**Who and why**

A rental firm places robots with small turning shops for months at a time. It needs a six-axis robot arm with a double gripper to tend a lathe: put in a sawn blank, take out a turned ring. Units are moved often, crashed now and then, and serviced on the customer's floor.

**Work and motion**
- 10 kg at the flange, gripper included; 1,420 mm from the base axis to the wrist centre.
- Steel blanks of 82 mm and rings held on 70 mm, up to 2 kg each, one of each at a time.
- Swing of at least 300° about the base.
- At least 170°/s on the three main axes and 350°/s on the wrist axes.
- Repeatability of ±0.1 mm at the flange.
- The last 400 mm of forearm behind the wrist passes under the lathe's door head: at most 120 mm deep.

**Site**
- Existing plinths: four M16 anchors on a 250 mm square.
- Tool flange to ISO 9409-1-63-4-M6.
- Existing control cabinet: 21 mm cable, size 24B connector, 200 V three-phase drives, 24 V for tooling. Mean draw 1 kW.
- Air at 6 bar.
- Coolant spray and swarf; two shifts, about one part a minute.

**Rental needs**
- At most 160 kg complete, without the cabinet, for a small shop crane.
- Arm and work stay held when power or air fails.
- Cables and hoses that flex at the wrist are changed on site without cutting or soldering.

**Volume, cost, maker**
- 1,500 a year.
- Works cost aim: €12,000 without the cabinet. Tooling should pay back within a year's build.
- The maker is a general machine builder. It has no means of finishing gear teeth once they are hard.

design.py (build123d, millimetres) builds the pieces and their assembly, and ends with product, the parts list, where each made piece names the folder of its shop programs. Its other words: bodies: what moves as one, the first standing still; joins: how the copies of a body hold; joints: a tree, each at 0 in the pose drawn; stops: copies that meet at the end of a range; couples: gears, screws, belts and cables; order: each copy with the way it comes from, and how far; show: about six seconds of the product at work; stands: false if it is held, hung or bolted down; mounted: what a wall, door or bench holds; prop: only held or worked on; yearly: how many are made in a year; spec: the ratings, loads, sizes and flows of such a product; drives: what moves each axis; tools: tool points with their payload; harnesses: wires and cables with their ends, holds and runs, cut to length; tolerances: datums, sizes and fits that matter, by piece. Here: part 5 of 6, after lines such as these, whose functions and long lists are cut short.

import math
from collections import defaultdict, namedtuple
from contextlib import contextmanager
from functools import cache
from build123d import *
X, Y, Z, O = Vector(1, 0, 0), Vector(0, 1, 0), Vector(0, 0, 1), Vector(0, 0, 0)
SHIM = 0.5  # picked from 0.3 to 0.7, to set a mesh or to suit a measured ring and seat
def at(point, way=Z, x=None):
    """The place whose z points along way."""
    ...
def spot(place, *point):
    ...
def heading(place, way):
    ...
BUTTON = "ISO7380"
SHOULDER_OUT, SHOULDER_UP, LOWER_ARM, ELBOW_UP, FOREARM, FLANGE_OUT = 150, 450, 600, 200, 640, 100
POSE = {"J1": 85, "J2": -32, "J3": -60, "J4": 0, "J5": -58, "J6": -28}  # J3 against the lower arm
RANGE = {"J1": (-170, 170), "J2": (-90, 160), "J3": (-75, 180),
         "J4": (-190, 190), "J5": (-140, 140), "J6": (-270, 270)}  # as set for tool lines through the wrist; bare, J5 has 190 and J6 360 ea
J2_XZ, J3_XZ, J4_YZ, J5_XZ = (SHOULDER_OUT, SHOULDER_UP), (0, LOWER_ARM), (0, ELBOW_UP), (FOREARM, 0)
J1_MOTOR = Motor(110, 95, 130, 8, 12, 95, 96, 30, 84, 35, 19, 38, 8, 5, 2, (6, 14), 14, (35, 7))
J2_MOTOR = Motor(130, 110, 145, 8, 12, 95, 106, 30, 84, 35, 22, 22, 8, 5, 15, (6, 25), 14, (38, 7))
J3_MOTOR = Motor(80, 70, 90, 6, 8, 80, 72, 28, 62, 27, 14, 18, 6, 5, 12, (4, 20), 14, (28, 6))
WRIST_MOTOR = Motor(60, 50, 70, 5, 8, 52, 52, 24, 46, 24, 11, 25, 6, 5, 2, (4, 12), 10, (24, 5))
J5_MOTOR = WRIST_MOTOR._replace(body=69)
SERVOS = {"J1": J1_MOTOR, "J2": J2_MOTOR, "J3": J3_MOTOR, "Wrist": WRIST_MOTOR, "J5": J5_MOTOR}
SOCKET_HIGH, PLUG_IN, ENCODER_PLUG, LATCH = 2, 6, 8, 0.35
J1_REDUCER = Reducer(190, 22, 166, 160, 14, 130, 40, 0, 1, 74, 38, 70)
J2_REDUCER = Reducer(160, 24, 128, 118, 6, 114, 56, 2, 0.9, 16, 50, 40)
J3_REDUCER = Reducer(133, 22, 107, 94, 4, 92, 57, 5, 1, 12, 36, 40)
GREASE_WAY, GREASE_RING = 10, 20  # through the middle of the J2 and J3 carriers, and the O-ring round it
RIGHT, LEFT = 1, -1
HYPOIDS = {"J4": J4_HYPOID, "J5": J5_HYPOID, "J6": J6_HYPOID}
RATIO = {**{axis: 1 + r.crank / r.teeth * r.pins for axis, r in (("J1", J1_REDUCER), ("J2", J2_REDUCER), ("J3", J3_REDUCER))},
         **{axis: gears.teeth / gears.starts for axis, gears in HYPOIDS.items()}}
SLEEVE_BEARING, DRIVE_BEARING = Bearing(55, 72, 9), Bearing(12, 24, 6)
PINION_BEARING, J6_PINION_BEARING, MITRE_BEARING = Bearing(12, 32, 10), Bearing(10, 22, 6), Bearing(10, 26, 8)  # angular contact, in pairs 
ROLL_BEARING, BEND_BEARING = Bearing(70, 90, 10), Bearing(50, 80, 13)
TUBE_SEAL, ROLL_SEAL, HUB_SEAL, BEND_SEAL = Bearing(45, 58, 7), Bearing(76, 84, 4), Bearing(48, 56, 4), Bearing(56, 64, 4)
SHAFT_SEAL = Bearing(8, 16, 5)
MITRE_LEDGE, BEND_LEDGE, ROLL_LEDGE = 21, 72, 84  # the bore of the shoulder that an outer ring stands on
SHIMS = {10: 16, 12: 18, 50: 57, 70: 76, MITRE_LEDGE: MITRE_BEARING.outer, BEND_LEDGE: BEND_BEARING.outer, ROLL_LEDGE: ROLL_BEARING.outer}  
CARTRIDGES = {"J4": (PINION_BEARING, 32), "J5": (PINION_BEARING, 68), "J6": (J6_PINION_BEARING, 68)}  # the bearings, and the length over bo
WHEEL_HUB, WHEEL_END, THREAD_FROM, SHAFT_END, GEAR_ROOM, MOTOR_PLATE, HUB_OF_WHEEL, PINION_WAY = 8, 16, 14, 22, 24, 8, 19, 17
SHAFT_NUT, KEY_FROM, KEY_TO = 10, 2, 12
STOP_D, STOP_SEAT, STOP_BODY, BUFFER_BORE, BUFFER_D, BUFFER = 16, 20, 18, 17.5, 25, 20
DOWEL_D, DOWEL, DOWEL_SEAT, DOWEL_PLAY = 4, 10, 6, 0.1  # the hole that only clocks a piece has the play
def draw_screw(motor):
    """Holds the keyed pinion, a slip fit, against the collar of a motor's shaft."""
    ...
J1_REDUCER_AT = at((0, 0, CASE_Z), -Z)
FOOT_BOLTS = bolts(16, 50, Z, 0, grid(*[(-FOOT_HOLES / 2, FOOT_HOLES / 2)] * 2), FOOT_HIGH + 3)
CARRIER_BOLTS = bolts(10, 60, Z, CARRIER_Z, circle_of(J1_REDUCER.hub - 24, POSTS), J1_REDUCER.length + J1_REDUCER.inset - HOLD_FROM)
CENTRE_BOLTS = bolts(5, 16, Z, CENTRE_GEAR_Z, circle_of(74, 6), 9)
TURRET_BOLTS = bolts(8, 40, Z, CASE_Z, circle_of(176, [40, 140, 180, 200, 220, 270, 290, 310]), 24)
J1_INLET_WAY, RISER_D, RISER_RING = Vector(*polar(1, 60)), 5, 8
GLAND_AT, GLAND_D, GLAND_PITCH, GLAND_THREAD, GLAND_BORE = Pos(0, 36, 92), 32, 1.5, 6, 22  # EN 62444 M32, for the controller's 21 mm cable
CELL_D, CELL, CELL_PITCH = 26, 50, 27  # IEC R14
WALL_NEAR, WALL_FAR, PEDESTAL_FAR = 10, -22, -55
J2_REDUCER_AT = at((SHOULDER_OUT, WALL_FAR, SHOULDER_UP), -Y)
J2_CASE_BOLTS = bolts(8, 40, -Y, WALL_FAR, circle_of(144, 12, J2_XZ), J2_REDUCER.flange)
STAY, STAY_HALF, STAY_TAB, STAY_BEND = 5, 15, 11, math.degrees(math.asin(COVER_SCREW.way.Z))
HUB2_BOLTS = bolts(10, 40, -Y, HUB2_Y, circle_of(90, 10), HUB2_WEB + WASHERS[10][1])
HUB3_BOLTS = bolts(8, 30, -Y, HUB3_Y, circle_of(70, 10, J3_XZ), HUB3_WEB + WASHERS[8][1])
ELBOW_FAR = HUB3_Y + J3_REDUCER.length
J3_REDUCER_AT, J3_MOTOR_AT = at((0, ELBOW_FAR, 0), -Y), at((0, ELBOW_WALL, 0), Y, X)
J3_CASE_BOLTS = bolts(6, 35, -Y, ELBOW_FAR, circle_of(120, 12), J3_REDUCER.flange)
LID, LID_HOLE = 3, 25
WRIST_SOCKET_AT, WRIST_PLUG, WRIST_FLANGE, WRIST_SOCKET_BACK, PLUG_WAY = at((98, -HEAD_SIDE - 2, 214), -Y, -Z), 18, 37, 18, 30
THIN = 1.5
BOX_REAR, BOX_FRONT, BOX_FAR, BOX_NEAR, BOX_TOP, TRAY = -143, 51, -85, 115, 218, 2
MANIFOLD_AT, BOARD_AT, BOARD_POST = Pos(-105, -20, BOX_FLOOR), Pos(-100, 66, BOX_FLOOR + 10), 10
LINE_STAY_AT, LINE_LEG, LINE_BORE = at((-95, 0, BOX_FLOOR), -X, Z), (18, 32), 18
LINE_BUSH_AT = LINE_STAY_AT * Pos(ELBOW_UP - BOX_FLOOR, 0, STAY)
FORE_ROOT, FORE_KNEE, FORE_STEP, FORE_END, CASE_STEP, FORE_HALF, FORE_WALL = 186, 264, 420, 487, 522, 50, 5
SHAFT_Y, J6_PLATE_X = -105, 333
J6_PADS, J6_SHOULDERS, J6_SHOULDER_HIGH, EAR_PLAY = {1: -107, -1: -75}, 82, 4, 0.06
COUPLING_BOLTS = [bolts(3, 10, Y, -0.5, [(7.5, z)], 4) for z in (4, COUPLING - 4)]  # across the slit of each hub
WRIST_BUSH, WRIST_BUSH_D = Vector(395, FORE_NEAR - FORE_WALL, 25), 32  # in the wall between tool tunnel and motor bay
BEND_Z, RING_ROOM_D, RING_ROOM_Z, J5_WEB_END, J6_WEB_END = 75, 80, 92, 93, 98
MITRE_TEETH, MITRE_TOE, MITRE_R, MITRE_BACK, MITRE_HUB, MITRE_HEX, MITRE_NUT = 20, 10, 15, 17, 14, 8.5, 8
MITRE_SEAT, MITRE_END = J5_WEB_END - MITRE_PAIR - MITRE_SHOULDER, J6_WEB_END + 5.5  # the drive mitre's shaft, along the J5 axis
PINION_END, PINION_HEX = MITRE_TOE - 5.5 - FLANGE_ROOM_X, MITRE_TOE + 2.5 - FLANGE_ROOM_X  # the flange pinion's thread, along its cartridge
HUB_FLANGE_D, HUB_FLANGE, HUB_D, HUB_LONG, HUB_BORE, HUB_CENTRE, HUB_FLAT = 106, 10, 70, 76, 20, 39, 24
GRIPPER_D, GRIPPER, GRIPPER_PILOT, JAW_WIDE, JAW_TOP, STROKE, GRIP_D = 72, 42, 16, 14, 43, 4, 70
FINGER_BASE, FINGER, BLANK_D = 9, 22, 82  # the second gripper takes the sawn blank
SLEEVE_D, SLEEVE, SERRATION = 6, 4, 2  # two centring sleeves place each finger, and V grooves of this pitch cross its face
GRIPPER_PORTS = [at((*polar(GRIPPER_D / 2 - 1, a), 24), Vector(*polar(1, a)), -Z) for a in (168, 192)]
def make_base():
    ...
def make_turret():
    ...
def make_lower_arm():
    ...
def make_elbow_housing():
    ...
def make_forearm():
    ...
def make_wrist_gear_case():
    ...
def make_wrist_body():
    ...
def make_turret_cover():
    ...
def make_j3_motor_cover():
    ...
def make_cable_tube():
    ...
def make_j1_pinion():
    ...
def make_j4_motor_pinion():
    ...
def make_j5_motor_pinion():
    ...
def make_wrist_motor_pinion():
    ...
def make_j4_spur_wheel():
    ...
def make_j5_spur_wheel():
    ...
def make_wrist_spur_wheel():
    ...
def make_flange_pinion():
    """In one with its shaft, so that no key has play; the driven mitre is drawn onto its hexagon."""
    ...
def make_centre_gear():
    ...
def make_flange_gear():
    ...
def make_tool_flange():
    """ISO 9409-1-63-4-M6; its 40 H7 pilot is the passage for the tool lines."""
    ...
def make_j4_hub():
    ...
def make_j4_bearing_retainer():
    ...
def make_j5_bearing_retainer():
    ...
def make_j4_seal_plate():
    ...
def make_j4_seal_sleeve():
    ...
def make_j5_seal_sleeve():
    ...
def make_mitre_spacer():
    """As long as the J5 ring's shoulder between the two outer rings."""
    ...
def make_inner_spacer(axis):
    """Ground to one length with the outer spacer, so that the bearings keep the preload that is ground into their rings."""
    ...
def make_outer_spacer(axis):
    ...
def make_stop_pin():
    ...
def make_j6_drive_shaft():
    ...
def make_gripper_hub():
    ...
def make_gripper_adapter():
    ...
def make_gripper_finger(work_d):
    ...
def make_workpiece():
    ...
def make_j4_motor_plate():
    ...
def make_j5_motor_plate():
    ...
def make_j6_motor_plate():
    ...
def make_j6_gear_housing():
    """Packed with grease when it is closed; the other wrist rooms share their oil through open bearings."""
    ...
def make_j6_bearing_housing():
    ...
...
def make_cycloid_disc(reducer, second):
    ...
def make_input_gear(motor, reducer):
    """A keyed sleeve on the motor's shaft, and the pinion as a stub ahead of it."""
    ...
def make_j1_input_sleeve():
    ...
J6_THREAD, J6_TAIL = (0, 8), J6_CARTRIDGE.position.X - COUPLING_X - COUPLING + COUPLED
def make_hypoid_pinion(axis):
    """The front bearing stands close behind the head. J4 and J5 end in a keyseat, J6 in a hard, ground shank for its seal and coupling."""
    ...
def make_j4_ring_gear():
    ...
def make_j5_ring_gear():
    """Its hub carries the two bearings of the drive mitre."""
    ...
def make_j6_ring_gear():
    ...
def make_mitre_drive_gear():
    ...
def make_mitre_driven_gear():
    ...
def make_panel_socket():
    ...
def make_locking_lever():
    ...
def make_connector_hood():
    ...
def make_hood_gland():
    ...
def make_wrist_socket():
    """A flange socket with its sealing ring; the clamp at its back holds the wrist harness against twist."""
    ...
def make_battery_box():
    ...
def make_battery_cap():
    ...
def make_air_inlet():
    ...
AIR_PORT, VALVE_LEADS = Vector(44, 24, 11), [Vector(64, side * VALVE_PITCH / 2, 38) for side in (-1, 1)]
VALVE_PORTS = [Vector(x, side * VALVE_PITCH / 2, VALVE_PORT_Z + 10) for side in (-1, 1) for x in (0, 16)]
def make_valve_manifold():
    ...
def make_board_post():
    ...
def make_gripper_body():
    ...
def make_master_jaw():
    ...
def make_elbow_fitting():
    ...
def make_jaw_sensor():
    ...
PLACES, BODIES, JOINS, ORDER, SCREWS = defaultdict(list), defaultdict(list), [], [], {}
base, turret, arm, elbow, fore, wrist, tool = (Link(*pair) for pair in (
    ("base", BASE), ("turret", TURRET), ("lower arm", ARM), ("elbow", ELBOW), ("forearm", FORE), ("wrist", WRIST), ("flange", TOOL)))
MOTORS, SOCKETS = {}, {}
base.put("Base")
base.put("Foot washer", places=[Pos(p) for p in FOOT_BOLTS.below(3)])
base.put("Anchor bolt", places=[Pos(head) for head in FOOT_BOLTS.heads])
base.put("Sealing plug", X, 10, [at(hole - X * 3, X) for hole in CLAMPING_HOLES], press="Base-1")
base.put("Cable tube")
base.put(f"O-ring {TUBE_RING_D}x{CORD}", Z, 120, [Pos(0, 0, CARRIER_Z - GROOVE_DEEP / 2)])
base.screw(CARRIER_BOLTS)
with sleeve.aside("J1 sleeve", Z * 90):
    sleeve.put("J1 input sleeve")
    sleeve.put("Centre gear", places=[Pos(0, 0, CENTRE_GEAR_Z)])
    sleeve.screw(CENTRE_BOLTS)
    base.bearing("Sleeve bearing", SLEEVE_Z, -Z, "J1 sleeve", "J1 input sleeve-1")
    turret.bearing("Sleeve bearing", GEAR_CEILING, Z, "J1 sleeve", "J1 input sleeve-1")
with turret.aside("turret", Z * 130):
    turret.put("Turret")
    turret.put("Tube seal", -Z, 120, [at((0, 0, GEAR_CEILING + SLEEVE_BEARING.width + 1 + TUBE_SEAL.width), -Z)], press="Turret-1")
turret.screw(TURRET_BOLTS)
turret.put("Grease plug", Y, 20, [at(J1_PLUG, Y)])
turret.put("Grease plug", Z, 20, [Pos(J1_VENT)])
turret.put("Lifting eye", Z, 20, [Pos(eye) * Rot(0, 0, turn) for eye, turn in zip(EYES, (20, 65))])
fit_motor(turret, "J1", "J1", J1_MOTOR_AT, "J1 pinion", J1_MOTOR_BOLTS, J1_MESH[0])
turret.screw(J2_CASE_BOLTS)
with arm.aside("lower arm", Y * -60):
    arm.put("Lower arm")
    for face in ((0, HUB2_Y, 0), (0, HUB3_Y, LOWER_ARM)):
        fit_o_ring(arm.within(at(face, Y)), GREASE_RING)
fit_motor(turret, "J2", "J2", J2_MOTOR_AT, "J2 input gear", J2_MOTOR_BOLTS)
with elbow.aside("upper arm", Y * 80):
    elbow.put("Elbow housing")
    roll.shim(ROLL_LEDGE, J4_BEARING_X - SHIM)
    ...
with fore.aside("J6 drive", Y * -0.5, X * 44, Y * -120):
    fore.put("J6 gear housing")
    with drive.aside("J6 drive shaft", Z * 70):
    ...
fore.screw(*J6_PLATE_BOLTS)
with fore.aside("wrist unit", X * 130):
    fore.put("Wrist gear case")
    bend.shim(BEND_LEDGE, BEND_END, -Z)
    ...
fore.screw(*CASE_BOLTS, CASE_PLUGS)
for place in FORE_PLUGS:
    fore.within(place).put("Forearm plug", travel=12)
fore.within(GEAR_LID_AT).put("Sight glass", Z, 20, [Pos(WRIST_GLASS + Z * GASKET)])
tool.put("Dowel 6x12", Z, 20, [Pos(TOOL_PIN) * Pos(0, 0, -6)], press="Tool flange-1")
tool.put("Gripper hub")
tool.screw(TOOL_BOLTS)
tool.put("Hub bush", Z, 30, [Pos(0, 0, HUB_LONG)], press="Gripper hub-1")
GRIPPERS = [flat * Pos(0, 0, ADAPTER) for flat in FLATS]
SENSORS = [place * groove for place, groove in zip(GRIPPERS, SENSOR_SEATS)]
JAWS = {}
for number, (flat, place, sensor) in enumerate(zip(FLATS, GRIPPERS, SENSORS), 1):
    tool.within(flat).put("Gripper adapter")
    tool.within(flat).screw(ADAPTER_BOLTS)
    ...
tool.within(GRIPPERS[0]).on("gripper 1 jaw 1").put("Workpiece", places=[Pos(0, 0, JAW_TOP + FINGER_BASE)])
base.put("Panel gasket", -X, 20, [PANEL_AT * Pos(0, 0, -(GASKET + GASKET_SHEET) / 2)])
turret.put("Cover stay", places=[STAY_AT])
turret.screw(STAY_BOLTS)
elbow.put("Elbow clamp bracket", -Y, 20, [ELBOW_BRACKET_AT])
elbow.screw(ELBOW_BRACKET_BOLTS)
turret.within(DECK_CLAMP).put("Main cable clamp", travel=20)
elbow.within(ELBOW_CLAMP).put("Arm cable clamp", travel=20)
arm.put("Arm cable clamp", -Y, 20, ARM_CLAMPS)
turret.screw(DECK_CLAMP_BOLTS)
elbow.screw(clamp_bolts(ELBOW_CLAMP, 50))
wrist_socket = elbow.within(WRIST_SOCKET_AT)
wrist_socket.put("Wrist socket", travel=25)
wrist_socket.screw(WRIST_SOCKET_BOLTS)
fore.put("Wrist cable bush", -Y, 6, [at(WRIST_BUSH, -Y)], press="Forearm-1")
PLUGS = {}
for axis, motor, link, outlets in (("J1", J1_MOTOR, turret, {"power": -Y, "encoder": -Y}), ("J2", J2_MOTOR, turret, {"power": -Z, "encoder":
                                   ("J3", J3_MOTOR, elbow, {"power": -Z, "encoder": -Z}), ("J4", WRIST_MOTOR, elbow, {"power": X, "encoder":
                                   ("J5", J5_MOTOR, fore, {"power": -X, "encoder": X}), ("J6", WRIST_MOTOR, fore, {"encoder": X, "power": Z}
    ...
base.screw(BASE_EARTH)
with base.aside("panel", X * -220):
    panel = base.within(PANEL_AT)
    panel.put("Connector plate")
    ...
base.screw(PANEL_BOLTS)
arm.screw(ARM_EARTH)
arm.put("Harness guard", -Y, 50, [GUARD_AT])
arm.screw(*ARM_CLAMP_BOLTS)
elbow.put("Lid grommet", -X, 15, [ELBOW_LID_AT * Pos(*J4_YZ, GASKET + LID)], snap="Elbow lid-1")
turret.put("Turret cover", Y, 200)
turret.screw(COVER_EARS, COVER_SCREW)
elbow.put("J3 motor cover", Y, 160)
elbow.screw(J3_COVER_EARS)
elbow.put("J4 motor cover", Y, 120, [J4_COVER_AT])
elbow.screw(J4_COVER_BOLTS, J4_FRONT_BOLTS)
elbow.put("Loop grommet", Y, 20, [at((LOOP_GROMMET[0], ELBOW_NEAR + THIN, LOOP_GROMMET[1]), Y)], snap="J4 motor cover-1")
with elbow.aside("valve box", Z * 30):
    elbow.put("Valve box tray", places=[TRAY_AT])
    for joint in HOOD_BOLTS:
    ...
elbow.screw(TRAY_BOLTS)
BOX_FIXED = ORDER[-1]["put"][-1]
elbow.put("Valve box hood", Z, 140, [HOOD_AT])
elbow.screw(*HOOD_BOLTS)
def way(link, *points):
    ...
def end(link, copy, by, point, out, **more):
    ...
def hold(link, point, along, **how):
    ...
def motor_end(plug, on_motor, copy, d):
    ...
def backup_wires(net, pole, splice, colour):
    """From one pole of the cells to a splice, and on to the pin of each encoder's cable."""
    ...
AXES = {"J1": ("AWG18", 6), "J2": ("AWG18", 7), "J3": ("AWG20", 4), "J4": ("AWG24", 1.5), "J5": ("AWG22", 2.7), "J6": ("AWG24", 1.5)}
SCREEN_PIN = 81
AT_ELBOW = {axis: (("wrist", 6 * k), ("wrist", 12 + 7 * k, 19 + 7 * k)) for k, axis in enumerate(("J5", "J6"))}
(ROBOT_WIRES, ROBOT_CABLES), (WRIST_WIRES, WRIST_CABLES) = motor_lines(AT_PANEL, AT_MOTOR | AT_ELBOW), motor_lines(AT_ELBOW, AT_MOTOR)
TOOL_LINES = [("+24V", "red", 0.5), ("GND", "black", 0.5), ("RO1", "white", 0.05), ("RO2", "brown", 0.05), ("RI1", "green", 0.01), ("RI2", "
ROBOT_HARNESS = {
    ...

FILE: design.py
    "runs": [
        {"via": ["panel", 93, "panel fork", 45, "base"], "cover": "ties"},
        ["cells", 31, "plus splice", 46, "minus splice", 92, *way(base, (-66, -46, 108)), "panel fork"],
        ["earth", 70, *way(base, (-116, -22, 192)), "screen splice", 75, "panel fork"],
        ["base earth", 145, *way(base, (-100, 16, 162), (-62, -8, 160), (-58, -36, 150)), "panel fork"],
        ["air in", 165, *way(base, (-78, 28, 182), (-70, -15, 176), (-62, -38, 152)), "panel fork"],
        {"via": ["base", 625, *way(base, (62, -26, 122), (72, 22, 88), (36, 62, 62), (-8, 52, 86), (-8, 20, 150)),
                 *way(turret, (0, 0, 240), (4, 8, 338), (-6, -14, 378)), "deck"], "cover": "sleeve"},
        {"via": ["deck", 230, *way(turret, (-68, -106, 365), (-100, -80, 366), (-102, -20, 366)), "stay"], "cover": "sleeve"},
        {"via": ["stay", 85, *way(turret, (-72, 28, 446)), "J1 power"], "cover": "sleeve"},
        ["stay", 120, *way(turret, (-72, 24, 465)), "J1 encoder"],
        {"via": ["stay", 190, *way(turret, (-95, 70, 432), (-60, 135, 450)), "J2 fork"], "cover": "sleeve"},
        {"via": ["J2 fork", 150, *way(turret, (40, 146, 420), (72, 130, 400)), "J2 power"], "cover": "sleeve"},
        ["J2 fork", 160, *way(turret, (40, 150, 422), (78, 152, 402)), "J2 encoder"],
        {"via": ["deck", 520, *way(turret, (-50, -170, 365), (20, -250, 380), (110, -262, 425), (135, -228, 490)), "arm low"], "cover": "sleeve"},
        ["arm low", 70, "arm earth"],
        {"via": ["arm low", 202, "arm high"], "cover": "sleeve"},
        {"via": ["arm high", 480, *way(arm, (-10, -235, 520), (30, -300, 590), (130, -270, 585)), "elbow"], "cover": "sleeve"},
        {"via": ["elbow", 79, "J4 fork", 105, *way(elbow, (138, -62, 32)), "J3 fork"], "cover": "sleeve"},
        {"via": ["J4 fork", 115, *way(elbow, (130, -66, 12)), "J4 power"], "cover": "sleeve"},
        ["J4 fork", 135, *way(elbow, (130, -72, -2)), "J4 encoder"],
        {"via": ["J3 fork", 190, *way(elbow, (135, 32, 14), (100, 40, -22), (68, 41, -40)), "J3 power"], "cover": "sleeve"},
        ["J3 fork", 225, *way(elbow, (140, 36, 18), (108, 50, -28), (64, 62, -48)), "J3 encoder"],
        ["J3 fork", 83, "loop"],
        {"via": ["loop", 335, *way(elbow, (132, 98, 8), (60, 101, -42), (-15, 100, 20)), "box"], "cover": "grey spiral"},
        ["box", 155, *way(elbow, (-70, 95, 160)), "board"],
        ["box", 190, *way(elbow, (-25, 75, 135), (-5, 30, 115)), "air out"],
        {"via": ["elbow", 78, *way(elbow, (106, -92, 145)), "wrist"], "cover": "sleeve"},
    ],
    "wires": [*ROBOT_WIRES,
              *backup_wires("+6V", 1, "plus splice", "red"), *backup_wires("0VB", 2, "minus splice", "black"),
              *[["PE", "screen splice.1", pin, "AWG24 green"] for pin in ("earth.1", *[f"panel.{SCREEN_PIN + number}" for number in range(len(AXES))])],
              ["PE", "panel.108", "earth.1", "2.5 mm2 green-yellow"],
              ["PE", "panel.106", "base earth.1", "2.5 mm2 green-yellow"],
              ["PE", "panel.107", "arm earth.1", "AWG18 PTFE green-yellow"]],
    "cables": [*ROBOT_CABLES,
               {"kind": "6x0.14 robot cable", "d": 4.4, "from": "panel", "to": "board",
                "cores": [[net, str(72 + pin), str(pin), *rest] for pin, (net, *rest) in enumerate(TOOL_LINES, 1)]},
               {"kind": "blue PU hose 6x4", "d": 6, "from": "air in", "to": "air out"}],
}

WRIST_HARNESS = {
    "name": "Wrist", "after": "Wrist socket-1",
    "ends": {
        "wrist": end(wrist_socket, "Elbow housing-1", "push-pull 26", Z * -WRIST_SOCKET_BACK, -Z, drawn="Wrist socket-1", amps=5, mm2=0.35),
        **{name: motor_end(*plug) for name, plug in PLUGS.items() if name[:2] in AT_ELBOW},
    },
    "holds": {"forearm": hold(fore, WRIST_BUSH + Y * 1.5, -Y, by="Wrist cable bush-1", after="Wrist cable bush-1")},
    "runs": [
        {"via": ["wrist", 415, *way(elbow, (96, -34, 206), (115, -12, 197), (150, -9, 195)),
                 *way(fore, (205, -10, 2), (280, -6, 12), (340, 12, 26), (382, 6, 28)), "forearm"], "cover": "sleeve"},
        ["forearm", 95, *way(fore, (386, -62, 35), (368, -83, 35)), "J5 power"],
        ["forearm", 190, *way(fore, (416, -58, 36), (448, -66, 37), (462, -90, 30), (450, -111, 17), (426, -105, 9)), "J5 encoder"],
        ["forearm", 170, *way(fore, (376, -62, 37), (338, -77, 37), (292, -97, 38)), "J6 power"],
        ["forearm", 160, *way(fore, (376, -60, 37), (338, -67, 37), (298, -81, 35)), "J6 encoder"],
    ],
    "wires": WRIST_WIRES,
    "cables": WRIST_CABLES,
}

HOSES = [(number, tool.within(place * port)) for number, place in enumerate(GRIPPERS, 1) for port in GRIPPER_PORTS]
TOOL_HARNESS = {
    "name": "Tool lines", "after": BOX_FIXED,
    "ends": {
        **{f"port {k}": end(elbow.within(MANIFOLD_AT), "Valve manifold-1", "fitting", port, Z) for k, port in enumerate(VALVE_PORTS, 1)},
        **{f"elbow {k}": end(link, f"Air elbow-{k}", "fitting", (14, 0, 12), X) for k, (_, link) in enumerate(HOSES, 1)},
        **{f"input {k}": {"board": "Valve board-1", "ref": f"J{k + 2}", "fitted_in_place": True, "keyed": "numbered sleeves"} for k in (1, 2)},
        **{f"sensor {k}": end(tool.within(place), f"Jaw sensor-{k}", "lead", (0, 4, 6), -Z) for k, place in enumerate(SENSORS, 1)},
    },
    "holds": {"box": hold(elbow, spot(LINE_BUSH_AT, 0, 0, -1.5), X, by="Stay bush-1"), "hub": hold(tool, (0, 0, HUB_LONG), Z, by="Hub bush-1")},
    "runs": [
        *[[f"port {k}", length, *way(elbow, (-130, y, 184)), "box"] for k, (length, y) in enumerate(((100, -24), (115, -28), (115, -8), (130, -12)), 1)],
        *[[f"input {k}", 135, *way(elbow, (-128, 28, 185)), "box"] for k in (1, 2)],
        {"via": ["box", 925, *way(elbow, (-25, 0, 172), (65, *J4_YZ)), *way(fore, (150, 7, 3), (250, 24, 8), (340, 12, -30), (420, 4, 4), (540, 8, -22), (612, 6, -30)),
                 *way(wrist, (55, 0, 8)), "hub"], "cover": "white spiral"},
        *[["hub", 60, f"elbow {k}"] for k in range(1, 5)],
        *[["hub", 120, *way(tool, (20, 0, 100), (44, side * 4, 72)), f"sensor {k}"] for k, side in ((1, -1), (2, 1))],
    ],
    "cables": [*[{"kind": "blue PU hose 4x2.5", "d": 4, "from": f"port {k}", "to": f"elbow {k}"} for k in range(1, 5)],
               *[{"kind": "3x0.14 robot cable", "d": 2.7, "from": f"input {k}", "to": f"sensor {k}",
                  "cores": [["VS", "1", "1", "brown", 0.02], ["GND", "2", "2", "blue", 0.02], [f"RI{k}", "3", "3", "black", 0.01]]} for k in (1, 2)]],
}

VALVE_HARNESS = {
    "name": "Valve leads", "after": BOX_FIXED,
    "ends": {"board": {"board": "Valve board-1", "ref": "J2"},
             **{f"valve {k}": end(elbow.within(MANIFOLD_AT), "Valve manifold-1", "lead", lead, X, row=Y, pitch=3) for k, lead in enumerate(VALVE_LEADS, 1)}},
    "runs": [["board", 145, *way(elbow, (-60, 32, 135), (-18, 0, 132)), f"valve {k}"] for k in (1, 2)],
    "wires": [wire for k in (1, 2) for wire in ([f"RO{k}", f"board.{2 * k - 1}", f"valve {k}.1", "AWG24 red", 0.05],
                                                ["GND", f"board.{2 * k}", f"valve {k}.2", "AWG24 black", 0.05])],
}
HARNESSES = [ROBOT_HARNESS, WRIST_HARNESS, TOOL_HARNESS, VALVE_HARNESS]


def copies(piece, shape):
    return [place * shape for place in PLACES[piece]]


if __name__ == "__main__":
    assembly = Compound(children=[
        *copies("Base", make_base()),  # Base
        *copies("Foot washer", plain([(30, 0, 3)], [(17, 0, 3)])),  # Foot washer
        *copies("Anchor bolt", make_anchor_bolt()),  # Anchor bolt
        *copies("Sealing plug", plain([(9, -2.5, 2.5)])),  # Sealing plug
        *copies("Stop pin", make_stop_pin()),  # Stop pin
        *copies("Stop buffer", plain([(BUFFER_D, 0, BUFFER)], [(BUFFER_BORE, 0, BUFFER)])),  # Stop buffer
        *copies("Cable tube", make_cable_tube()),  # Cable tube
        *copies("O-ring 50x2", make_o_ring(50)),  # O-ring 50x2
        *copies("O-ring 8x2", make_o_ring(RISER_RING)),  # O-ring 8x2

        *copies("J1 reducer crank", make_reducer_crank(J1_REDUCER)),  # J1 reducer crank
        *copies("J1 first cycloid disc", make_cycloid_disc(J1_REDUCER, False)),  # J1 first cycloid disc
        *copies("J1 second cycloid disc", make_cycloid_disc(J1_REDUCER, True)),  # J1 second cycloid disc
        *copies("J1 reducer case", make_reducer_case(J1_REDUCER, TURRET_BOLTS.seen_from(J1_REDUCER_AT), threads=True)),  # J1 reducer case
        *copies("J1 reducer carrier", make_reducer_carrier(J1_REDUCER, CARRIER_BOLTS.seen_from(J1_REDUCER_AT))),  # J1 reducer carrier
        *copies("Cap screw M10x60", make_screw(10, 60)),  # Cap screw M10x60
        *copies("O-ring 160x2", make_o_ring(160)),  # O-ring 160x2
        *copies("J1 input sleeve", make_j1_input_sleeve()),  # J1 input sleeve
        *copies("Centre gear", make_centre_gear()),  # Centre gear
        *copies("Cap screw M5x16", make_screw(5, 16)),  # Cap screw M5x16
        *copies("Sleeve bearing inner ring", make_inner_ring(SLEEVE_BEARING)),  # Sleeve bearing inner ring
        *copies("Sleeve bearing outer ring", make_outer_ring(SLEEVE_BEARING)),  # Sleeve bearing outer ring
        *copies("Turret", make_turret()),  # Turret
        *copies("Tube seal", make_seal(TUBE_SEAL)),  # Tube seal
        *copies("Cap screw M8x40", make_screw(8, 40)),  # Cap screw M8x40
        *copies("Grease plug", make_plug(10, 16, 3, 8)),  # Grease plug
        *copies("Port plug", make_port_plug(6)),  # Port plug
        *copies("Lifting eye", make_eye_bolt()),  # Lifting eye
        *copies("O-ring 95x2", make_o_ring(95)),  # O-ring 95x2
        *copies("J1 motor stator", make_motor_stator(J1_MOTOR)),  # J1 motor stator
        *copies("J1 motor seal", make_motor_seal(J1_MOTOR)),  # J1 motor seal
        *copies("J1 motor rotor", make_motor_rotor(J1_MOTOR)),  # J1 motor rotor
        *copies("J1 motor brake", make_motor_brake(J1_MOTOR)),  # J1 motor brake
        *copies("J1 motor encoder", make_motor_encoder(J1_MOTOR)),  # J1 motor encoder
        *copies("J1 pinion", make_j1_pinion()),  # J1 pinion
        *copies("End washer", make_washer(6.4, 28, J1_MOTOR.nose)),  # End washer
        *copies("Button screw M6x14", make_screw(6, 14, BUTTON)),  # Button screw M6x14
        *copies("Cap screw M8x22", make_screw(8, 22)),  # Cap screw M8x22
        *copies("O-ring 118x2", make_o_ring(118)),  # O-ring 118x2
        *copies("J2 reducer crank", make_reducer_crank(J2_REDUCER)),  # J2 reducer crank
        *copies("J2 first cycloid disc", make_cycloid_disc(J2_REDUCER, False)),  # J2 first cycloid disc
        *copies("J2 second cycloid disc", make_cycloid_disc(J2_REDUCER, True)),  # J2 second cycloid disc
        *copies("J2 reducer case", make_reducer_case(J2_REDUCER, J2_CASE_BOLTS.seen_from(J2_REDUCER_AT))),  # J2 reducer case
        *copies("J2 reducer carrier", make_reducer_carrier(J2_REDUCER, HUB2_BOLTS.seen_from(at((0, WALL_FAR, 0), -Y)))),  # J2 reducer carrier
        *copies("Lower arm", make_lower_arm()),  # Lower arm
        *copies("O-ring 20x2", make_o_ring(GREASE_RING)),  # O-ring 20x2
        *copies("Hub screw M10", make_hub_screw(HUB2_BOLTS)),  # Hub screw M10
        *copies("O-ring 110x2", make_o_ring(110)),  # O-ring 110x2
        *copies("J2 motor stator", make_motor_stator(J2_MOTOR)),  # J2 motor stator
        *copies("J2 motor seal", make_motor_seal(J2_MOTOR)),  # J2 motor seal
        *copies("J2 motor rotor", make_motor_rotor(J2_MOTOR)),  # J2 motor rotor
        *copies("J2 motor brake", make_motor_brake(J2_MOTOR)),  # J2 motor brake
        *copies("J2 motor encoder", make_motor_encoder(J2_MOTOR)),  # J2 motor encoder
        *copies("J2 input gear", make_input_gear(J2_MOTOR, J2_REDUCER)),  # J2 input gear
        *copies("Button screw M6x25", make_screw(6, 25, BUTTON)),  # Button screw M6x25
        *copies("Elbow housing", make_elbow_housing()),  # Elbow housing
        *copies("Shim 84x90", make_shim(ROLL_LEDGE)),  # Shim 84x90
        *copies("Roll bearing inner ring", make_inner_ring(ROLL_BEARING)),  # Roll bearing inner ring
        *copies("Roll bearing outer ring", make_outer_ring(ROLL_BEARING)),  # Roll bearing outer ring
        *copies("J4 bearing retainer", make_j4_bearing_retainer()),  # J4 bearing retainer
        *copies("Roll seal", make_seal(ROLL_SEAL)),  # Roll seal
        *copies("Cap screw M4x16", make_screw(4, 16)),  # Cap screw M4x16
        *copies("Forearm", make_forearm()),  # Forearm
        *copies("J4 seal sleeve", make_j4_seal_sleeve()),  # J4 seal sleeve
        *copies("J4 hub", make_j4_hub()),  # J4 hub
        *copies("J4 ring gear", make_j4_ring_gear()),  # J4 ring gear
        *copies("Cap screw M4x12", make_screw(4, 12)),  # Cap screw M4x12
        *copies("Shim 70x76", make_shim(70)),  # Shim 70x76
        *copies("Cap screw M5x40", make_screw(5, 40)),  # Cap screw M5x40
        *copies("J4 seal plate", make_j4_seal_plate()),  # J4 seal plate
        *copies("Hub seal", make_seal(HUB_SEAL)),  # Hub seal
        *copies("Cap screw M5x12", make_screw(5, 12)),  # Cap screw M5x12
        *copies("J4 hypoid pinion", make_hypoid_pinion("J4")),  # J4 hypoid pinion
        *copies("Shim 12x18", make_shim(12)),  # Shim 12x18
        *copies("Pinion bearing inner ring", make_inner_ring(PINION_BEARING)),  # Pinion bearing inner ring
        *copies("Pinion bearing outer ring", make_outer_ring(PINION_BEARING)),  # Pinion bearing outer ring
        *copies("J4 inner spacer", make_inner_spacer("J4")),  # J4 inner spacer
        *copies("J4 outer spacer", make_outer_spacer("J4")),  # J4 outer spacer
        *copies("Key", make_key()),  # Key
        *copies("Pinion keeper", make_pinion_keeper()),  # Pinion keeper
        *copies("Button screw M4x14", make_screw(4, 14, BUTTON)),  # Button screw M4x14
        *copies("Button screw M4x12", make_screw(4, 12, BUTTON)),  # Button screw M4x12
        *copies("J4 spur wheel", make_j4_spur_wheel()),  # J4 spur wheel
        *copies("Shaft nut M10", make_nut(10, 16, 5)),  # Shaft nut M10
        *copies("Dowel 4x10", plain([(DOWEL_D, 0, DOWEL)])),  # Dowel 4x10
        *copies("J4 motor plate", make_j4_motor_plate()),  # J4 motor plate
        *copies("J4 plate O-ring", make_j4_plate_o_ring()),  # J4 plate O-ring
        *copies("Wrist motor stator", make_motor_stator(WRIST_MOTOR)),  # Wrist motor stator
        *copies("Wrist motor seal", make_motor_seal(WRIST_MOTOR)),  # Wrist motor seal
        *copies("Wrist motor rotor", make_motor_rotor(WRIST_MOTOR)),  # Wrist motor rotor
        *copies("Wrist motor brake", make_motor_brake(WRIST_MOTOR)),  # Wrist motor brake
        *copies("Wrist motor encoder", make_motor_encoder(WRIST_MOTOR)),  # Wrist motor encoder
        *copies("J4 motor pinion", make_j4_motor_pinion()),  # J4 motor pinion
        *copies("Small end washer", make_washer(4.3, 16, WRIST_MOTOR.nose)),  # Small end washer
        *copies("Cap screw M5x14", make_screw(5, 14)),  # Cap screw M5x14
        *copies("Cap screw M5x25", make_screw(5, 25)),  # Cap screw M5x25
        *copies("Sight glass", make_plug(12, 24, 6, 9)),  # Sight glass
        *copies("Oil plug", make_plug(10, 16, 3, 8)),  # Oil plug
        *copies("Grease nipple", make_grease_nipple()),  # Grease nipple
        *copies("O-ring 94x2", make_o_ring(94)),  # O-ring 94x2
        *copies("J3 reducer crank", make_reducer_crank(J3_REDUCER)),  # J3 reducer crank
        *copies("J3 first cycloid disc", make_cycloid_disc(J3_REDUCER, False)),  # J3 first cycloid disc
        *copies("J3 second cycloid disc", make_cycloid_disc(J3_REDUCER, True)),  # J3 second cycloid disc
        *copies("J3 reducer case", make_reducer_case(J3_REDUCER, J3_CASE_BOLTS.seen_from(J3_REDUCER_AT))),  # J3 reducer case
        *copies("J3 reducer carrier", make_reducer_carrier(J3_REDUCER, HUB3_BOLTS.seen_from(at((0, ELBOW_FAR, LOWER_ARM), -Y)))),  # J3 reducer carrier
        *copies("Cap screw M6x35", make_screw(6, 35)),  # Cap screw M6x35
        *copies("O-ring 70x2", make_o_ring(70)),  # O-ring 70x2
        *copies("J3 motor stator", make_motor_stator(J3_MOTOR)),  # J3 motor stator
        *copies("J3 motor seal", make_motor_seal(J3_MOTOR)),  # J3 motor seal
        *copies("J3 motor rotor", make_motor_rotor(J3_MOTOR)),  # J3 motor rotor
        *copies("J3 motor brake", make_motor_brake(J3_MOTOR)),  # J3 motor brake
        *copies("J3 motor encoder", make_motor_encoder(J3_MOTOR)),  # J3 motor encoder
        *copies("J3 input gear", make_input_gear(J3_MOTOR, J3_REDUCER)),  # J3 input gear
        *copies("Button screw M4x20", make_screw(4, 20, BUTTON)),  # Button screw M4x20
        *copies("Cap screw M6x16", make_screw(6, 16)),  # Cap screw M6x16
        *copies("Hub screw M8", make_hub_screw(HUB3_BOLTS)),  # Hub screw M8
        *copies("J6 gear housing", make_j6_gear_housing()),  # J6 gear housing
        *copies("J6 drive shaft", make_j6_drive_shaft()),  # J6 drive shaft
        *copies("Drive bearing inner ring", make_inner_ring(DRIVE_BEARING)),  # Drive bearing inner ring
        *copies("Drive bearing outer ring", make_outer_ring(DRIVE_BEARING)),  # Drive bearing outer ring
        *copies("Bearing keeper", make_bearing_keeper()),  # Bearing keeper
        *copies("Button screw M3x10", make_screw(3, 10, BUTTON)),  # Button screw M3x10
        *copies("Wrist spur wheel", make_wrist_spur_wheel()),  # Wrist spur wheel
        *copies("J6 motor plate", make_j6_motor_plate()),  # J6 motor plate
        *copies("Cap screw M4x35", make_screw(4, 35)),  # Cap screw M4x35
        *copies("Wrist motor pinion", make_wrist_motor_pinion()),  # Wrist motor pinion
        *copies("J6 coupling", make_coupling()),  # J6 coupling
        *copies("Cap screw M3x10", make_screw(3, 10)),  # Cap screw M3x10
        *copies("Cap screw M4x20", make_screw(4, 20)),  # Cap screw M4x20
        *copies("Cap screw M4x60", make_screw(4, 60)),  # Cap screw M4x60
        *copies("Wrist gear case", make_wrist_gear_case()),  # Wrist gear case
        *copies("Bend seal", make_seal(BEND_SEAL)),  # Bend seal
        *copies("Bend bearing inner ring", make_inner_ring(BEND_BEARING)),  # Bend bearing inner ring
        *copies("Bend bearing outer ring", make_outer_ring(BEND_BEARING)),  # Bend bearing outer ring
        *copies("Shim 72x80", make_shim(BEND_LEDGE)),  # Shim 72x80
        *copies("J5 bearing retainer", make_j5_bearing_retainer()),  # J5 bearing retainer
        *copies("Wrist body", make_wrist_body()),  # Wrist body
        *copies("J5 seal sleeve", make_j5_seal_sleeve()),  # J5 seal sleeve
        *copies("Shim 21x26", make_shim(MITRE_LEDGE)),  # Shim 21x26
        *copies("Flange pinion", make_flange_pinion()),  # Flange pinion
        *copies("Mitre bearing inner ring", make_inner_ring(MITRE_BEARING)),  # Mitre bearing inner ring
        *copies("Mitre bearing outer ring", make_outer_ring(MITRE_BEARING)),  # Mitre bearing outer ring
        *copies("Shim 10x16", make_shim(10)),  # Shim 10x16
        *copies("Mitre driven gear", make_mitre_driven_gear()),  # Mitre driven gear
        *copies("Shaft nut M8", make_nut(8, 13, 4)),  # Shaft nut M8
        *copies("Eccentric pin", make_eccentric_pin()),  # Eccentric pin
        *copies("J6 bearing housing", make_j6_bearing_housing()),  # J6 bearing housing
        *copies("Flange gear", make_flange_gear()),  # Flange gear
        *copies("Tool flange", make_tool_flange()),  # Tool flange
        *copies("Cap screw M4x30", make_screw(4, 30)),  # Cap screw M4x30
        *copies("J5 ring gear", make_j5_ring_gear()),  # J5 ring gear
        *copies("Mitre drive gear", make_mitre_drive_gear()),  # Mitre drive gear
        *copies("Mitre spacer", make_mitre_spacer()),  # Mitre spacer
        *copies("Shim 50x57", make_shim(50)),  # Shim 50x57
        *copies("J6 ring gear", make_j6_ring_gear()),  # J6 ring gear
        *copies("Wrist gasket", make_wrist_gasket()),  # Wrist gasket
        *copies("Wrist cover", make_wrist_cover()),  # Wrist cover
        *copies("J6 hypoid pinion", make_hypoid_pinion("J6")),  # J6 hypoid pinion
        *copies("J6 pinion bearing inner ring", make_inner_ring(J6_PINION_BEARING)),  # J6 pinion bearing inner ring
        *copies("J6 pinion bearing outer ring", make_outer_ring(J6_PINION_BEARING)),  # J6 pinion bearing outer ring
        *copies("J6 inner spacer", make_inner_spacer("J6")),  # J6 inner spacer
        *copies("J6 outer spacer", make_outer_spacer("J6")),  # J6 outer spacer
        *copies("J5 hypoid pinion", make_hypoid_pinion("J5")),  # J5 hypoid pinion
        *copies("J5 inner spacer", make_inner_spacer("J5")),  # J5 inner spacer
        *copies("J5 outer spacer", make_outer_spacer("J5")),  # J5 outer spacer
        *copies("J6 pinion keeper", make_j6_pinion_keeper()),  # J6 pinion keeper
        *copies("Button screw M3x12", make_screw(3, 12, BUTTON)),  # Button screw M3x12
        *copies("J5 spur wheel", make_j5_spur_wheel()),  # J5 spur wheel
        *copies("Dowel 4x20", plain([(DOWEL_D, 0, 2 * DOWEL)])),  # Dowel 4x20
        *copies("J5 motor plate", make_j5_motor_plate()),  # J5 motor plate
        *copies("Shaft seal", make_seal(SHAFT_SEAL)),  # Shaft seal
        *copies("J5 motor stator", make_motor_stator(J5_MOTOR)),  # J5 motor stator
        *copies("J5 motor seal", make_motor_seal(J5_MOTOR)),  # J5 motor seal
        *copies("J5 motor rotor", make_motor_rotor(J5_MOTOR)),  # J5 motor rotor
        *copies("J5 motor brake", make_motor_brake(J5_MOTOR)),  # J5 motor brake
        *copies("J5 motor encoder", make_motor_encoder(J5_MOTOR)),  # J5 motor encoder
        *copies("J5 motor pinion", make_j5_motor_pinion()),  # J5 motor pinion
        *copies("Cap screw M6x45", make_screw(6, 45)),  # Cap screw M6x45
        *copies("Cap screw M6x90", make_screw(6, 90)),  # Cap screw M6x90
        *copies("Cap screw M5x8", make_screw(5, 8)),  # Cap screw M5x8
        *copies("Forearm plug", make_port_plug(8)),  # Forearm plug
        *copies("Gear cover gasket", make_gear_cover_gasket()),  # Gear cover gasket
        *copies("Gear cover", make_gear_cover()),  # Gear cover
        *copies("Dowel 6x12", plain([(6, 0, 12)])),  # Dowel 6x12
        *copies("Gripper hub", make_gripper_hub()),  # Gripper hub
        *copies("Hub bush", make_cable_bush(HUB_BORE, 11)),  # Hub bush
        *copies("Gripper adapter", make_gripper_adapter()),  # Gripper adapter
        *copies("Cap screw M5x20", make_screw(5, 20)),  # Cap screw M5x20
        *copies("Gripper body", make_gripper_body()),  # Gripper body
        *copies("Master jaw", make_master_jaw()),  # Master jaw
        *copies("Cap screw M5x45", make_screw(5, 45)),  # Cap screw M5x45
        *copies("Centring sleeve", plain([(SLEEVE_D - 0.01, 0, SLEEVE)], [(4.3, 0, SLEEVE)], 0.2)),  # Centring sleeve
        *copies("Gripper finger", make_gripper_finger(GRIP_D)),  # Gripper finger
        *copies("Air elbow", make_elbow_fitting()),  # Air elbow
        *copies("Jaw sensor", make_jaw_sensor()),  # Jaw sensor
        *copies("Blank finger", make_gripper_finger(BLANK_D)),  # Blank finger
        *copies("Workpiece", make_workpiece()),  # Workpiece
        *copies("Panel gasket", make_panel_gasket()),  # Panel gasket
        *copies("Cover stay", make_cover_stay()),  # Cover stay
        *copies("Button screw M5x12", make_screw(5, 12, BUTTON)),  # Button screw M5x12
        *copies("Elbow clamp bracket", make_elbow_clamp_bracket()),  # Elbow clamp bracket
        *copies("Main cable clamp", make_cable_clamp(20)),  # Main cable clamp
        *copies("Arm cable clamp", make_cable_clamp(17)),  # Arm cable clamp
        *copies("Cap screw M6x50", make_screw(6, 50)),  # Cap screw M6x50
        *copies("Wrist socket", make_wrist_socket()),  # Wrist socket
        *copies("Wrist harness plug", make_motor_plug(WRIST_PLUG)),  # Wrist harness plug
        *copies("Wrist cable bush", make_cable_bush(WRIST_BUSH_D, 10, FORE_WALL)),  # Wrist cable bush
        *copies("Power plug", make_motor_plug(J1_MOTOR.plug)),  # Power plug
        *copies("Encoder plug", make_motor_plug(ENCODER_PLUG)),  # Encoder plug
        *copies("Wrist power plug", make_motor_plug(WRIST_MOTOR.plug)),  # Wrist power plug
        *copies("Connector plate", make_connector_plate()),  # Connector plate
        *copies("Panel socket", make_panel_socket()),  # Panel socket
        *copies("Button screw M4x8", make_screw(4, 8, BUTTON)),  # Button screw M4x8
        *copies("Battery box", make_battery_box()),  # Battery box
        *copies("Backup cell", plain([(CELL_D, 0, CELL - 1.5), (7, CELL - 1.5, CELL)])),  # Backup cell
        *copies("Battery cap", make_battery_cap()),  # Battery cap
        *copies("Air inlet", make_air_inlet()),  # Air inlet
        *copies("Air inlet nut", make_nut(14, 19, 4)),  # Air inlet nut
        *copies("Earth nut", make_nut(5, 8, 4.7)),  # Earth nut
        *copies("Base clamp bracket", make_base_clamp_bracket()),  # Base clamp bracket
        *copies("Button screw M5x10", make_screw(5, 10, BUTTON)),  # Button screw M5x10
        *copies("Connector hood", make_connector_hood()),  # Connector hood
        *copies("Hood gland", make_hood_gland()),  # Hood gland
        *copies("Locking lever", make_locking_lever()),  # Locking lever
        *copies("Harness guard", make_harness_guard()),  # Harness guard
        *copies("Cap screw M6x55", make_screw(6, 55)),  # Cap screw M6x55
        *copies("Forearm gasket", make_forearm_gasket()),  # Forearm gasket
        *copies("Forearm cover", make_forearm_cover()),  # Forearm cover
        *copies("Button screw M4x10", make_screw(4, 10, BUTTON)),  # Button screw M4x10
        *copies("Elbow lid gasket", make_elbow_lid_gasket()),  # Elbow lid gasket
        *copies("Elbow lid", make_elbow_lid()),  # Elbow lid
        *copies("Lid grommet", make_grommet(LID_HOLE, LID, LINE_BORE)),  # Lid grommet
        *copies("Turret cover", make_turret_cover()),  # Turret cover
        *copies("J3 motor cover", make_j3_motor_cover()),  # J3 motor cover
        *copies("J4 motor cover", make_j4_motor_cover()),  # J4 motor cover
        *copies("Cap screw M6x12", make_screw(6, 12)),  # Cap screw M6x12
        *copies("Button screw M3x8", make_screw(3, 8, BUTTON)),  # Button screw M3x8
        *copies("Loop grommet", make_grommet(30, THIN, 12, 5)),  # Loop grommet
        *copies("Valve box tray", make_valve_box_tray()),  # Valve box tray
        *copies("Clinch nut", make_clinch_nut()),  # Clinch nut
        *copies("Box grommet", make_grommet(20, TRAY, 12)),  # Box grommet
        *copies("Valve manifold", make_valve_manifold()),  # Valve manifold
        *copies("Line grommet", make_grommet(LID_HOLE, TRAY, LINE_BORE)),  # Line grommet
        *copies("Tool line stay", make_tool_line_stay()),  # Tool line stay
        *copies("Stay bush", make_cable_bush(HUB_BORE, 11, STAY)),  # Stay bush
        *copies("Board post", make_board_post()),  # Board post
        *copies("Valve board", make_valve_board()),  # Valve board
        *copies("Valve box hood", make_valve_box_hood()),  # Valve box hood
    ])

# ---------------------------------------------------------------- product


def made(material, finish, *names, **more):
    return {name: {"folder": name.lower().replace(" ", "_"), "material": material, "finish": finish, **more} for name in names}


def unit(name, material, finish, parts):
    """The parts of one bought unit: {piece: grams, or (grams, threads)}."""
    return {piece: {"bought": name, "material": material, "finish": finish, **({"grams": v[0], "threads": v[1]} if isinstance(v, tuple) else {"grams": v})}
            for piece, v in parts.items()}


def servo(name, rating, grams):
    title = f"AC servo motor 200 V {rating}, shaft oil seal and absolute encoder"
    return {**unit(title, "steel", "black paint", {f"{name} motor stator": 0.58 * grams, f"{name} motor brake": 0.16 * grams}),
            **unit(title, "steel", "steel", {f"{name} motor rotor": (0.22 * grams, threads_of(draw_screw(SERVOS[name])))}),
            **unit(title, "rubber FKM", "black rubber", {f"{name} motor seal": 3}),
            **unit(title, "PBT-GF30", "#c8202a plastic", {f"{name} motor encoder": 0.04 * grams})}


def cycloidal(axis, rating, grams, case_threads, carrier_threads, input_gear):
    title = f"cycloidal reducer {rating}, ratio {RATIO[axis]:.4g}, with angular contact main bearings"
    return {**unit(title, "steel", "blackened steel", {f"{axis} reducer case": (0.38 * grams, case_threads)}),
            **unit(title, "steel", "steel", {f"{axis} reducer carrier": (0.38 * grams, carrier_threads), f"{axis} reducer crank": 0.018 * grams,
                                             f"{axis} first cycloid disc": 0.08 * grams, f"{axis} second cycloid disc": 0.08 * grams, **input_gear})}


def hypoid_set(axis, ring, pinion):
    gears, hands = HYPOIDS[axis], {LEFT: "left-hand", RIGHT: "right-hand"}
    title = f"hypoid reducer gear set {gears.starts}:{gears.teeth}, offset {gears.offset}, {hands[gears.hand]} pinion, {hands[-gears.hand]} ring, lapped"
    return unit(title, "steel", "steel", {f"{axis} ring gear": ring, f"{axis} hypoid pinion": pinion})


def rings(name, title, grams=None):
    return {f"{name} {ring} ring": {"bought": title, **({"material": "steel", "finish": "steel", "grams": grams * share} if grams else {})}
            for ring, share in (("inner", 0.35), ("outer", 0.65))}


def hinge(name, link, moves, place, way=Z):
    travel = {"range": [end - POSE[name] for end in RANGE[name]]} if name in RANGE else {}
    return {"name": name, "type": "hinge", "on": link.body, "moves": moves, "at": (link.frame * place).position, "axis": heading(link.frame * place, way), **travel}


def geared(follows, drive, ratio, *between, **more):
    return {"follows": follows, "drive": drive, "ratio": ratio, "between": between, **more}


def servo_drive(axis, rated, peak, speed, **more):
    return {"joint": axis, "by": MOTORS[axis], "rated": rated, "peak": peak, "speed": speed, "brake": True, **more}


def filling(medium, *ports):
    """The way through a gear room, from behind its inlet's plug to behind its outlet's; a port is (link, mouth, way out)."""
    inlet, outlet = (spot(link.frame, Vector(mouth) - out * 10) for link, mouth, out, *_ in ports)
    return {"of": medium, "bar": 1.5, "in": inlet, "out": outlet}


def held_to(band, faces, *pieces):
    """Plane faces, each named by a point on it, whose place is held to plus or minus band."""
    return {piece: {"features": [{"at": face, "place": band} for face in faces]} for piece in pieces}


def j6_seat(across_ears):
    return [face for side, pad in J6_PADS.items() for face in ((J6_PLATE_X + 1, pad, side * 37), (J6_PLATE_X + 4, pad - 2.5, side * across_ears / 2))]


def ground_ends(d, long):
    """The two faces of a spacer, each named by a point on the diameter d. A pair is ground in one load, and so is alike within 0.002."""
    return {"features": [{"at": (d / 2, 0, z), "place": 0.004} for z in (0, long)]}


def jaws_at(number, opening):
    return {jaw: opening for jaw in JAWS if jaw.startswith(f"gripper {number}")}


YELLOW, YELLOW_PLASTIC, DARK, RED = "#f0be0a paint", "#f0be0a plastic", "#26272b paint", "#b5282a paint"
AIR_GRIPPER = "three-jaw gripper, pneumatic cylinder 40 mm, 6 bar, with closing spring"  # 120 N a jaw by air and 60 N by the spring
SHAFT_THREAD = male(SHAFT_NUT, THREAD_FROM, SHAFT_END)

product = {
    "name": "Six-axis machine tending robot arm with double gripper",
    "yearly": 1500,
    "pieces": {
        **made("cast iron", DARK, "Base"),
        **made("ductile iron", YELLOW, "Turret"),
        **made("aluminium A356", YELLOW, "Lower arm", "Elbow housing", "Forearm", "Wrist gear case", "Wrist body"),  # the foundry treats them to T6 before milling
        **made("ABS", YELLOW_PLASTIC, "Turret cover", "J3 motor cover"),
        **made("aluminium 6061-T6", YELLOW, "J4 motor plate", "J5 motor plate", "J6 bearing housing", "J4 bearing retainer"),
        **made("aluminium 6061-T6", "aluminium", "J6 motor plate", "J6 gear housing", "J4 seal plate"),
        **made("aluminium 6061-T6", "aluminium", "Gripper hub", "Gripper adapter"),
        **made("aluminium 5052-H32", YELLOW, "Forearm cover", "Gear cover", "Wrist cover"),
        **made("aluminium 5052-H32", "aluminium", "Elbow lid"),
        **made("rubber NBR", "black rubber", "Elbow lid gasket", "Forearm gasket", "Gear cover gasket", "Wrist gasket", "Panel gasket"),
        **made("alloy steel 42CrMo4", "steel", "J1 pinion", "Centre gear", "J4 motor pinion", "J4 spur wheel", "J5 motor pinion", "J5 spur wheel",
               "Wrist motor pinion", "Wrist spur wheel", "Flange gear"),
        **made("alloy steel 42CrMo4", "steel", "Flange pinion", threads=male(MITRE_NUT, PINION_HEX, PINION_END)),
        **made("steel C45", "steel", "Cable tube", "J4 hub", "Mitre spacer", *[f"{axis} {ring} spacer" for axis in CARTRIDGES for ring in ("inner", "outer")]),
        **made("steel C45", YELLOW, "J5 bearing retainer"),
        **made("alloy steel 42CrMo4", "steel", "J6 drive shaft", threads=SHAFT_THREAD),
        **made("alloy steel 42CrMo4", "steel", "J4 seal sleeve", "J5 seal sleeve"),
        **made("alloy steel 42CrMo4", "blackened steel", "Tool flange", "Gripper finger", "Blank finger", "Stop pin"),
        **made("structural steel S355", "zinc steel", "Bearing keeper", "Pinion keeper", "J6 pinion keeper"),
        **made("mild steel S235", "zinc steel", "Base clamp bracket", "Cover stay", "Tool line stay"),
        **made("mild steel S235", YELLOW, "Elbow clamp bracket"),
        **made("mild steel S235", DARK, "Connector plate"),
        **made("steel DC01", YELLOW, "Harness guard", "J4 motor cover"),
        **made("steel DC01", RED, "Valve box tray", "Valve box hood"),
        **made("FR4", "green plastic", "Valve board"),
        **servo("J1", "1.2 kW, 4 N m, 110 mm, with 6 N m brake", 5800),
        **servo("J2", "1.2 kW, 5.7 N m, 130 mm, with 9 N m brake", 7000),
        **servo("J3", "750 W, 2.4 N m, 80 mm, with 3 N m brake", 3100),
        **servo("Wrist", "200 W, 0.64 N m, 60 mm, with 1.3 N m brake", 1200),
        **servo("J5", "400 W, 1.27 N m, 60 mm, with 1.3 N m brake", 1600),
        **cycloidal("J1", "hollow, 412 N m", 6800, threads_of(TURRET_BOLTS.seen_from(J1_REDUCER_AT), J1_REDUCER.flange), [],
                    {"J1 input sleeve": (830, threads_of(CENTRE_BOLTS, 9))}),
        **cycloidal("J2", "490 N m", 6000, [], threads_of(HUB2_BOLTS.seen_from(at((0, WALL_FAR, 0), -Y))), {"J2 input gear": 110}),
        **cycloidal("J3", "245 N m", 3800, [], threads_of(HUB3_BOLTS.seen_from(at((0, ELBOW_FAR, LOWER_ARM), -Y))), {"J3 input gear": 45}),
        **hypoid_set("J4", 420, (85, SHAFT_THREAD)),
        **hypoid_set("J5", 260, (110, SHAFT_THREAD)),
        **hypoid_set("J6", 70, (120, male(SHAFT_NUT, *J6_THREAD))),
        **unit("spiral mitre gearbox set 20:20, module 1.5, lapped", "steel", "steel",
               {"Mitre drive gear": (45, male(MITRE_NUT, J6_WEB_END - 0.5, MITRE_END)), "Mitre driven gear": 32}),
        **rings("Sleeve bearing", "ball bearing 6811, 55 x 72 x 9", 80),
        **rings("Roll bearing", "crossed roller bearing 70 x 90 x 10", 160),
        **rings("Bend bearing", "crossed roller bearing 50 x 80 x 13, C 16.7 kN, C0 20.9 kN", 270),
        **rings("Pinion bearing", "angular contact ball bearing 7201 B, 12 x 32 x 10, ground for pairing with light preload", 36),
        **rings("J6 pinion bearing", "angular contact ball bearing 71900 AC, 10 x 22 x 6, ground for pairing with light preload", 10),
        **rings("Mitre bearing", "angular contact ball bearing 7000 A, 10 x 26 x 8, ground for pairing with light preload", 19),
        **rings("Drive bearing", "BEARING 6901"),
        **{f"Shim {bore}x{d}": {"bought": f"shim ring {bore} x {d} x {SHIM}, from a set in steps of 0.02", "material": "steel", "finish": "steel"}
           for bore, d in SHIMS.items()},
        **unit("Oldham coupling 24 x 26 with clamping hubs, bores 8, 3 N m, for 1.5 mm of offset", "aluminium", "aluminium",
               {"J6 coupling": (26, [t for joint in COUPLING_BOLTS for t in threads_of(joint)])}),
        **unit("eccentric adjusting pin 4 / 8 with hexagon socket", "steel", "blackened steel", {"Eccentric pin": 5}),
        **{f"{name} seal": {"bought": "rotary shaft lip seal {} x {} x {}".format(*size), "material": "rubber FKM", "finish": "black rubber", "grams": 6}
           for name, size in (("Tube", TUBE_SEAL), ("Roll", ROLL_SEAL), ("Hub", HUB_SEAL), ("Bend", BEND_SEAL), ("Shaft", SHAFT_SEAL))},  # roll, hub, bend: thin series, made to order
        **{piece: {"bought": name, "finish": "blackened steel"} for piece, name in SCREWS.items()},
        "Workpiece": {"bought": "ring blank 80 x 38", "material": "steel", "finish": "#6b5a3c paint", "prop": True},
        **unit("floor anchor M16 with socket head", "steel", "zinc steel", {"Anchor bolt": (90, male(FOOT_BOLTS.size, 0, -FOOT_BOLTS.grip))}),
        **unit("washer 6.4 x 28 x 2", "steel", "steel", {"End washer": 9}),
        **unit("washer 4.3 x 16 x 2", "steel", "steel", {"Small end washer": 3}),
        **{piece: {"bought": piece.replace("O-ring", "ORING")} for piece in PLACES if piece.startswith("O-ring")},
        **unit("O-ring 84 x 2", "rubber NBR", "black rubber", {"J4 plate O-ring": 1}),
        "Port plug": {"bought": "ISO4026 M6x6"},
        "Forearm plug": {"bought": "ISO4026 M8x6", "finish": "blackened steel"},
        **{f"Hub screw M{joint.size}": {"bought": f"socket head cap screw M{joint.size}x{joint.length}, 12.9, with captive washer", "material": "steel",
                                        "finish": "blackened steel", "threads": male(joint.size, -4, -joint.length)} for joint in (HUB2_BOLTS, HUB3_BOLTS)},
        **unit("sealing plug for an 8 mm hole", "rubber NBR", "black rubber", {"Sealing plug": 0.4}),
        **unit("centring sleeve 6 x 4", "steel", "steel", {"Centring sleeve": 0.4}),
        "Earth nut": {"bought": "ISO4032 M5"},
        "Foot washer": {"bought": "ISO7089 M16"},
        "Shaft nut M8": {"bought": "ISO4035 M8"},
        "Shaft nut M10": {"bought": "ISO4035 M10"},
        "Dowel 4x10": {"bought": "ISO2338 4x10"},
        "Dowel 4x20": {"bought": "ISO2338 4x20"},
        "Dowel 6x12": {"bought": "ISO2338 6x12"},
        **unit("parallel key DIN 6885 A 4x4x10", "steel", "steel", {"Key": 1.1}),
        **unit("buffer bush 17.5 x 25 x 20, urethane 95 Shore A", "rubber PU", "black rubber", {"Stop buffer": 6}),
        **unit("eye bolt DIN 580 M8", "steel", "#d8b860 paint", {"Lifting eye": (60, male(8, 0, -13))}),
        **unit("seal bolt M10 with bonded washer", "steel", "zinc steel", {"Oil plug": (8, male(10, 0, -8))}),
        **unit("black seal bolt M10 with bonded washer", "steel", "blackened steel", {"Grease plug": (8, male(10, 0, -8))}),
        **unit("oil sight glass M12x1.5 with sealing ring", "brass", "#5c4a34 paint", {"Sight glass": (20, male(12, 0, -9))}),
        **unit("grease nipple DIN 71412 M6", "brass", "brass", {"Grease nipple": (4, male(6, 0, -6))}),
        **unit("cable clamp DIN 3015 group 4, insert 20 mm", "PP", "black plastic", {"Main cable clamp": 35}),
        **unit("cable clamp DIN 3015 group 4, insert 17 mm", "PP", "black plastic", {"Arm cable clamp": 35}),
        **unit("grommet for a 30 mm hole", "rubber CR", "black rubber", {"Loop grommet": 8}),
        **unit("grommet for a 20 mm hole", "rubber CR", "black rubber", {"Box grommet": 3}),
        **unit("slit cable bush for a 32 mm bore", "rubber CR", "black rubber", {"Wrist cable bush": 5}),
        **unit("slit cable bush for a 20 mm bore", "rubber CR", "black rubber", {"Hub bush": 3}),
        **unit("slit cable bush for a 20 mm bore, 5 mm long", "rubber CR", "black rubber", {"Stay bush": 2}),
        **unit("grommet for a 25 mm hole in 2 mm sheet", "rubber CR", "black rubber", {"Line grommet": 4}),
        **unit("grommet for a 25 mm hole", "rubber CR", "black rubber", {"Lid grommet": 4}),
        **unit("push-pull elbow plug IP67, 14 mm, 6 pins, 250 V 12 A", "PA6", "black plastic", {"Power plug": 18}),
        **unit("push-pull elbow plug IP67, 10 mm, 6 pins, 250 V 7 A", "PA6", "black plastic", {"Wrist power plug": 9}),
        **unit("push-pull elbow plug IP67, 18 mm, 26 pins, 250 V 5 A, screened", "brass", "zinc steel", {"Wrist harness plug": 70}),
        **unit("push-pull flange socket IP67, 18 mm, 26 pins, 250 V 5 A, with cable clamp", "brass", "zinc steel", {"Wrist socket": 60}),
        **unit("push-pull elbow plug IP67, 8 mm, 8 pins, screened", "brass", "zinc steel", {"Encoder plug": 12}),
        **unit("heavy-duty connector 24B, 108 pins, with hood", "aluminium", "#8d8478 paint",
               {"Panel socket": 380, "Connector hood": (300, [{"male": False, "d": GLAND_D, "pitch": GLAND_PITCH, "from": GLAND_AT.position,
                                                               "to": spot(GLAND_AT, 0, 0, -GLAND_THREAD)}])}),
        **unit("heavy-duty connector 24B, 108 pins, with hood", "steel", "zinc steel", {"Locking lever": 20}),
        **unit("cable gland M32x1.5, for 15 to 25 mm", "brass", "brass", {"Hood gland": (120, male(GLAND_D, 0, -GLAND_THREAD, GLAND_PITCH))}),
        **unit("panel battery box for four C cells, with 0.5 A resettable fuse", "ABS", "black plastic", {"Battery box": 70, "Battery cap": 25}),

        **unit("alkaline cell LR14 1.5 V", "steel", "#b8862c paint", {"Backup cell": 68}),
        **unit("bulkhead push-in air fitting 6 mm", "brass", "brass", {"Air inlet": (28, male(14, 0, -16, 1))}),
        **unit("lock nut M14x1", "brass", "brass", {"Air inlet nut": (5, [{**male(14, 0, 4, 1)[0], "male": False}])}),
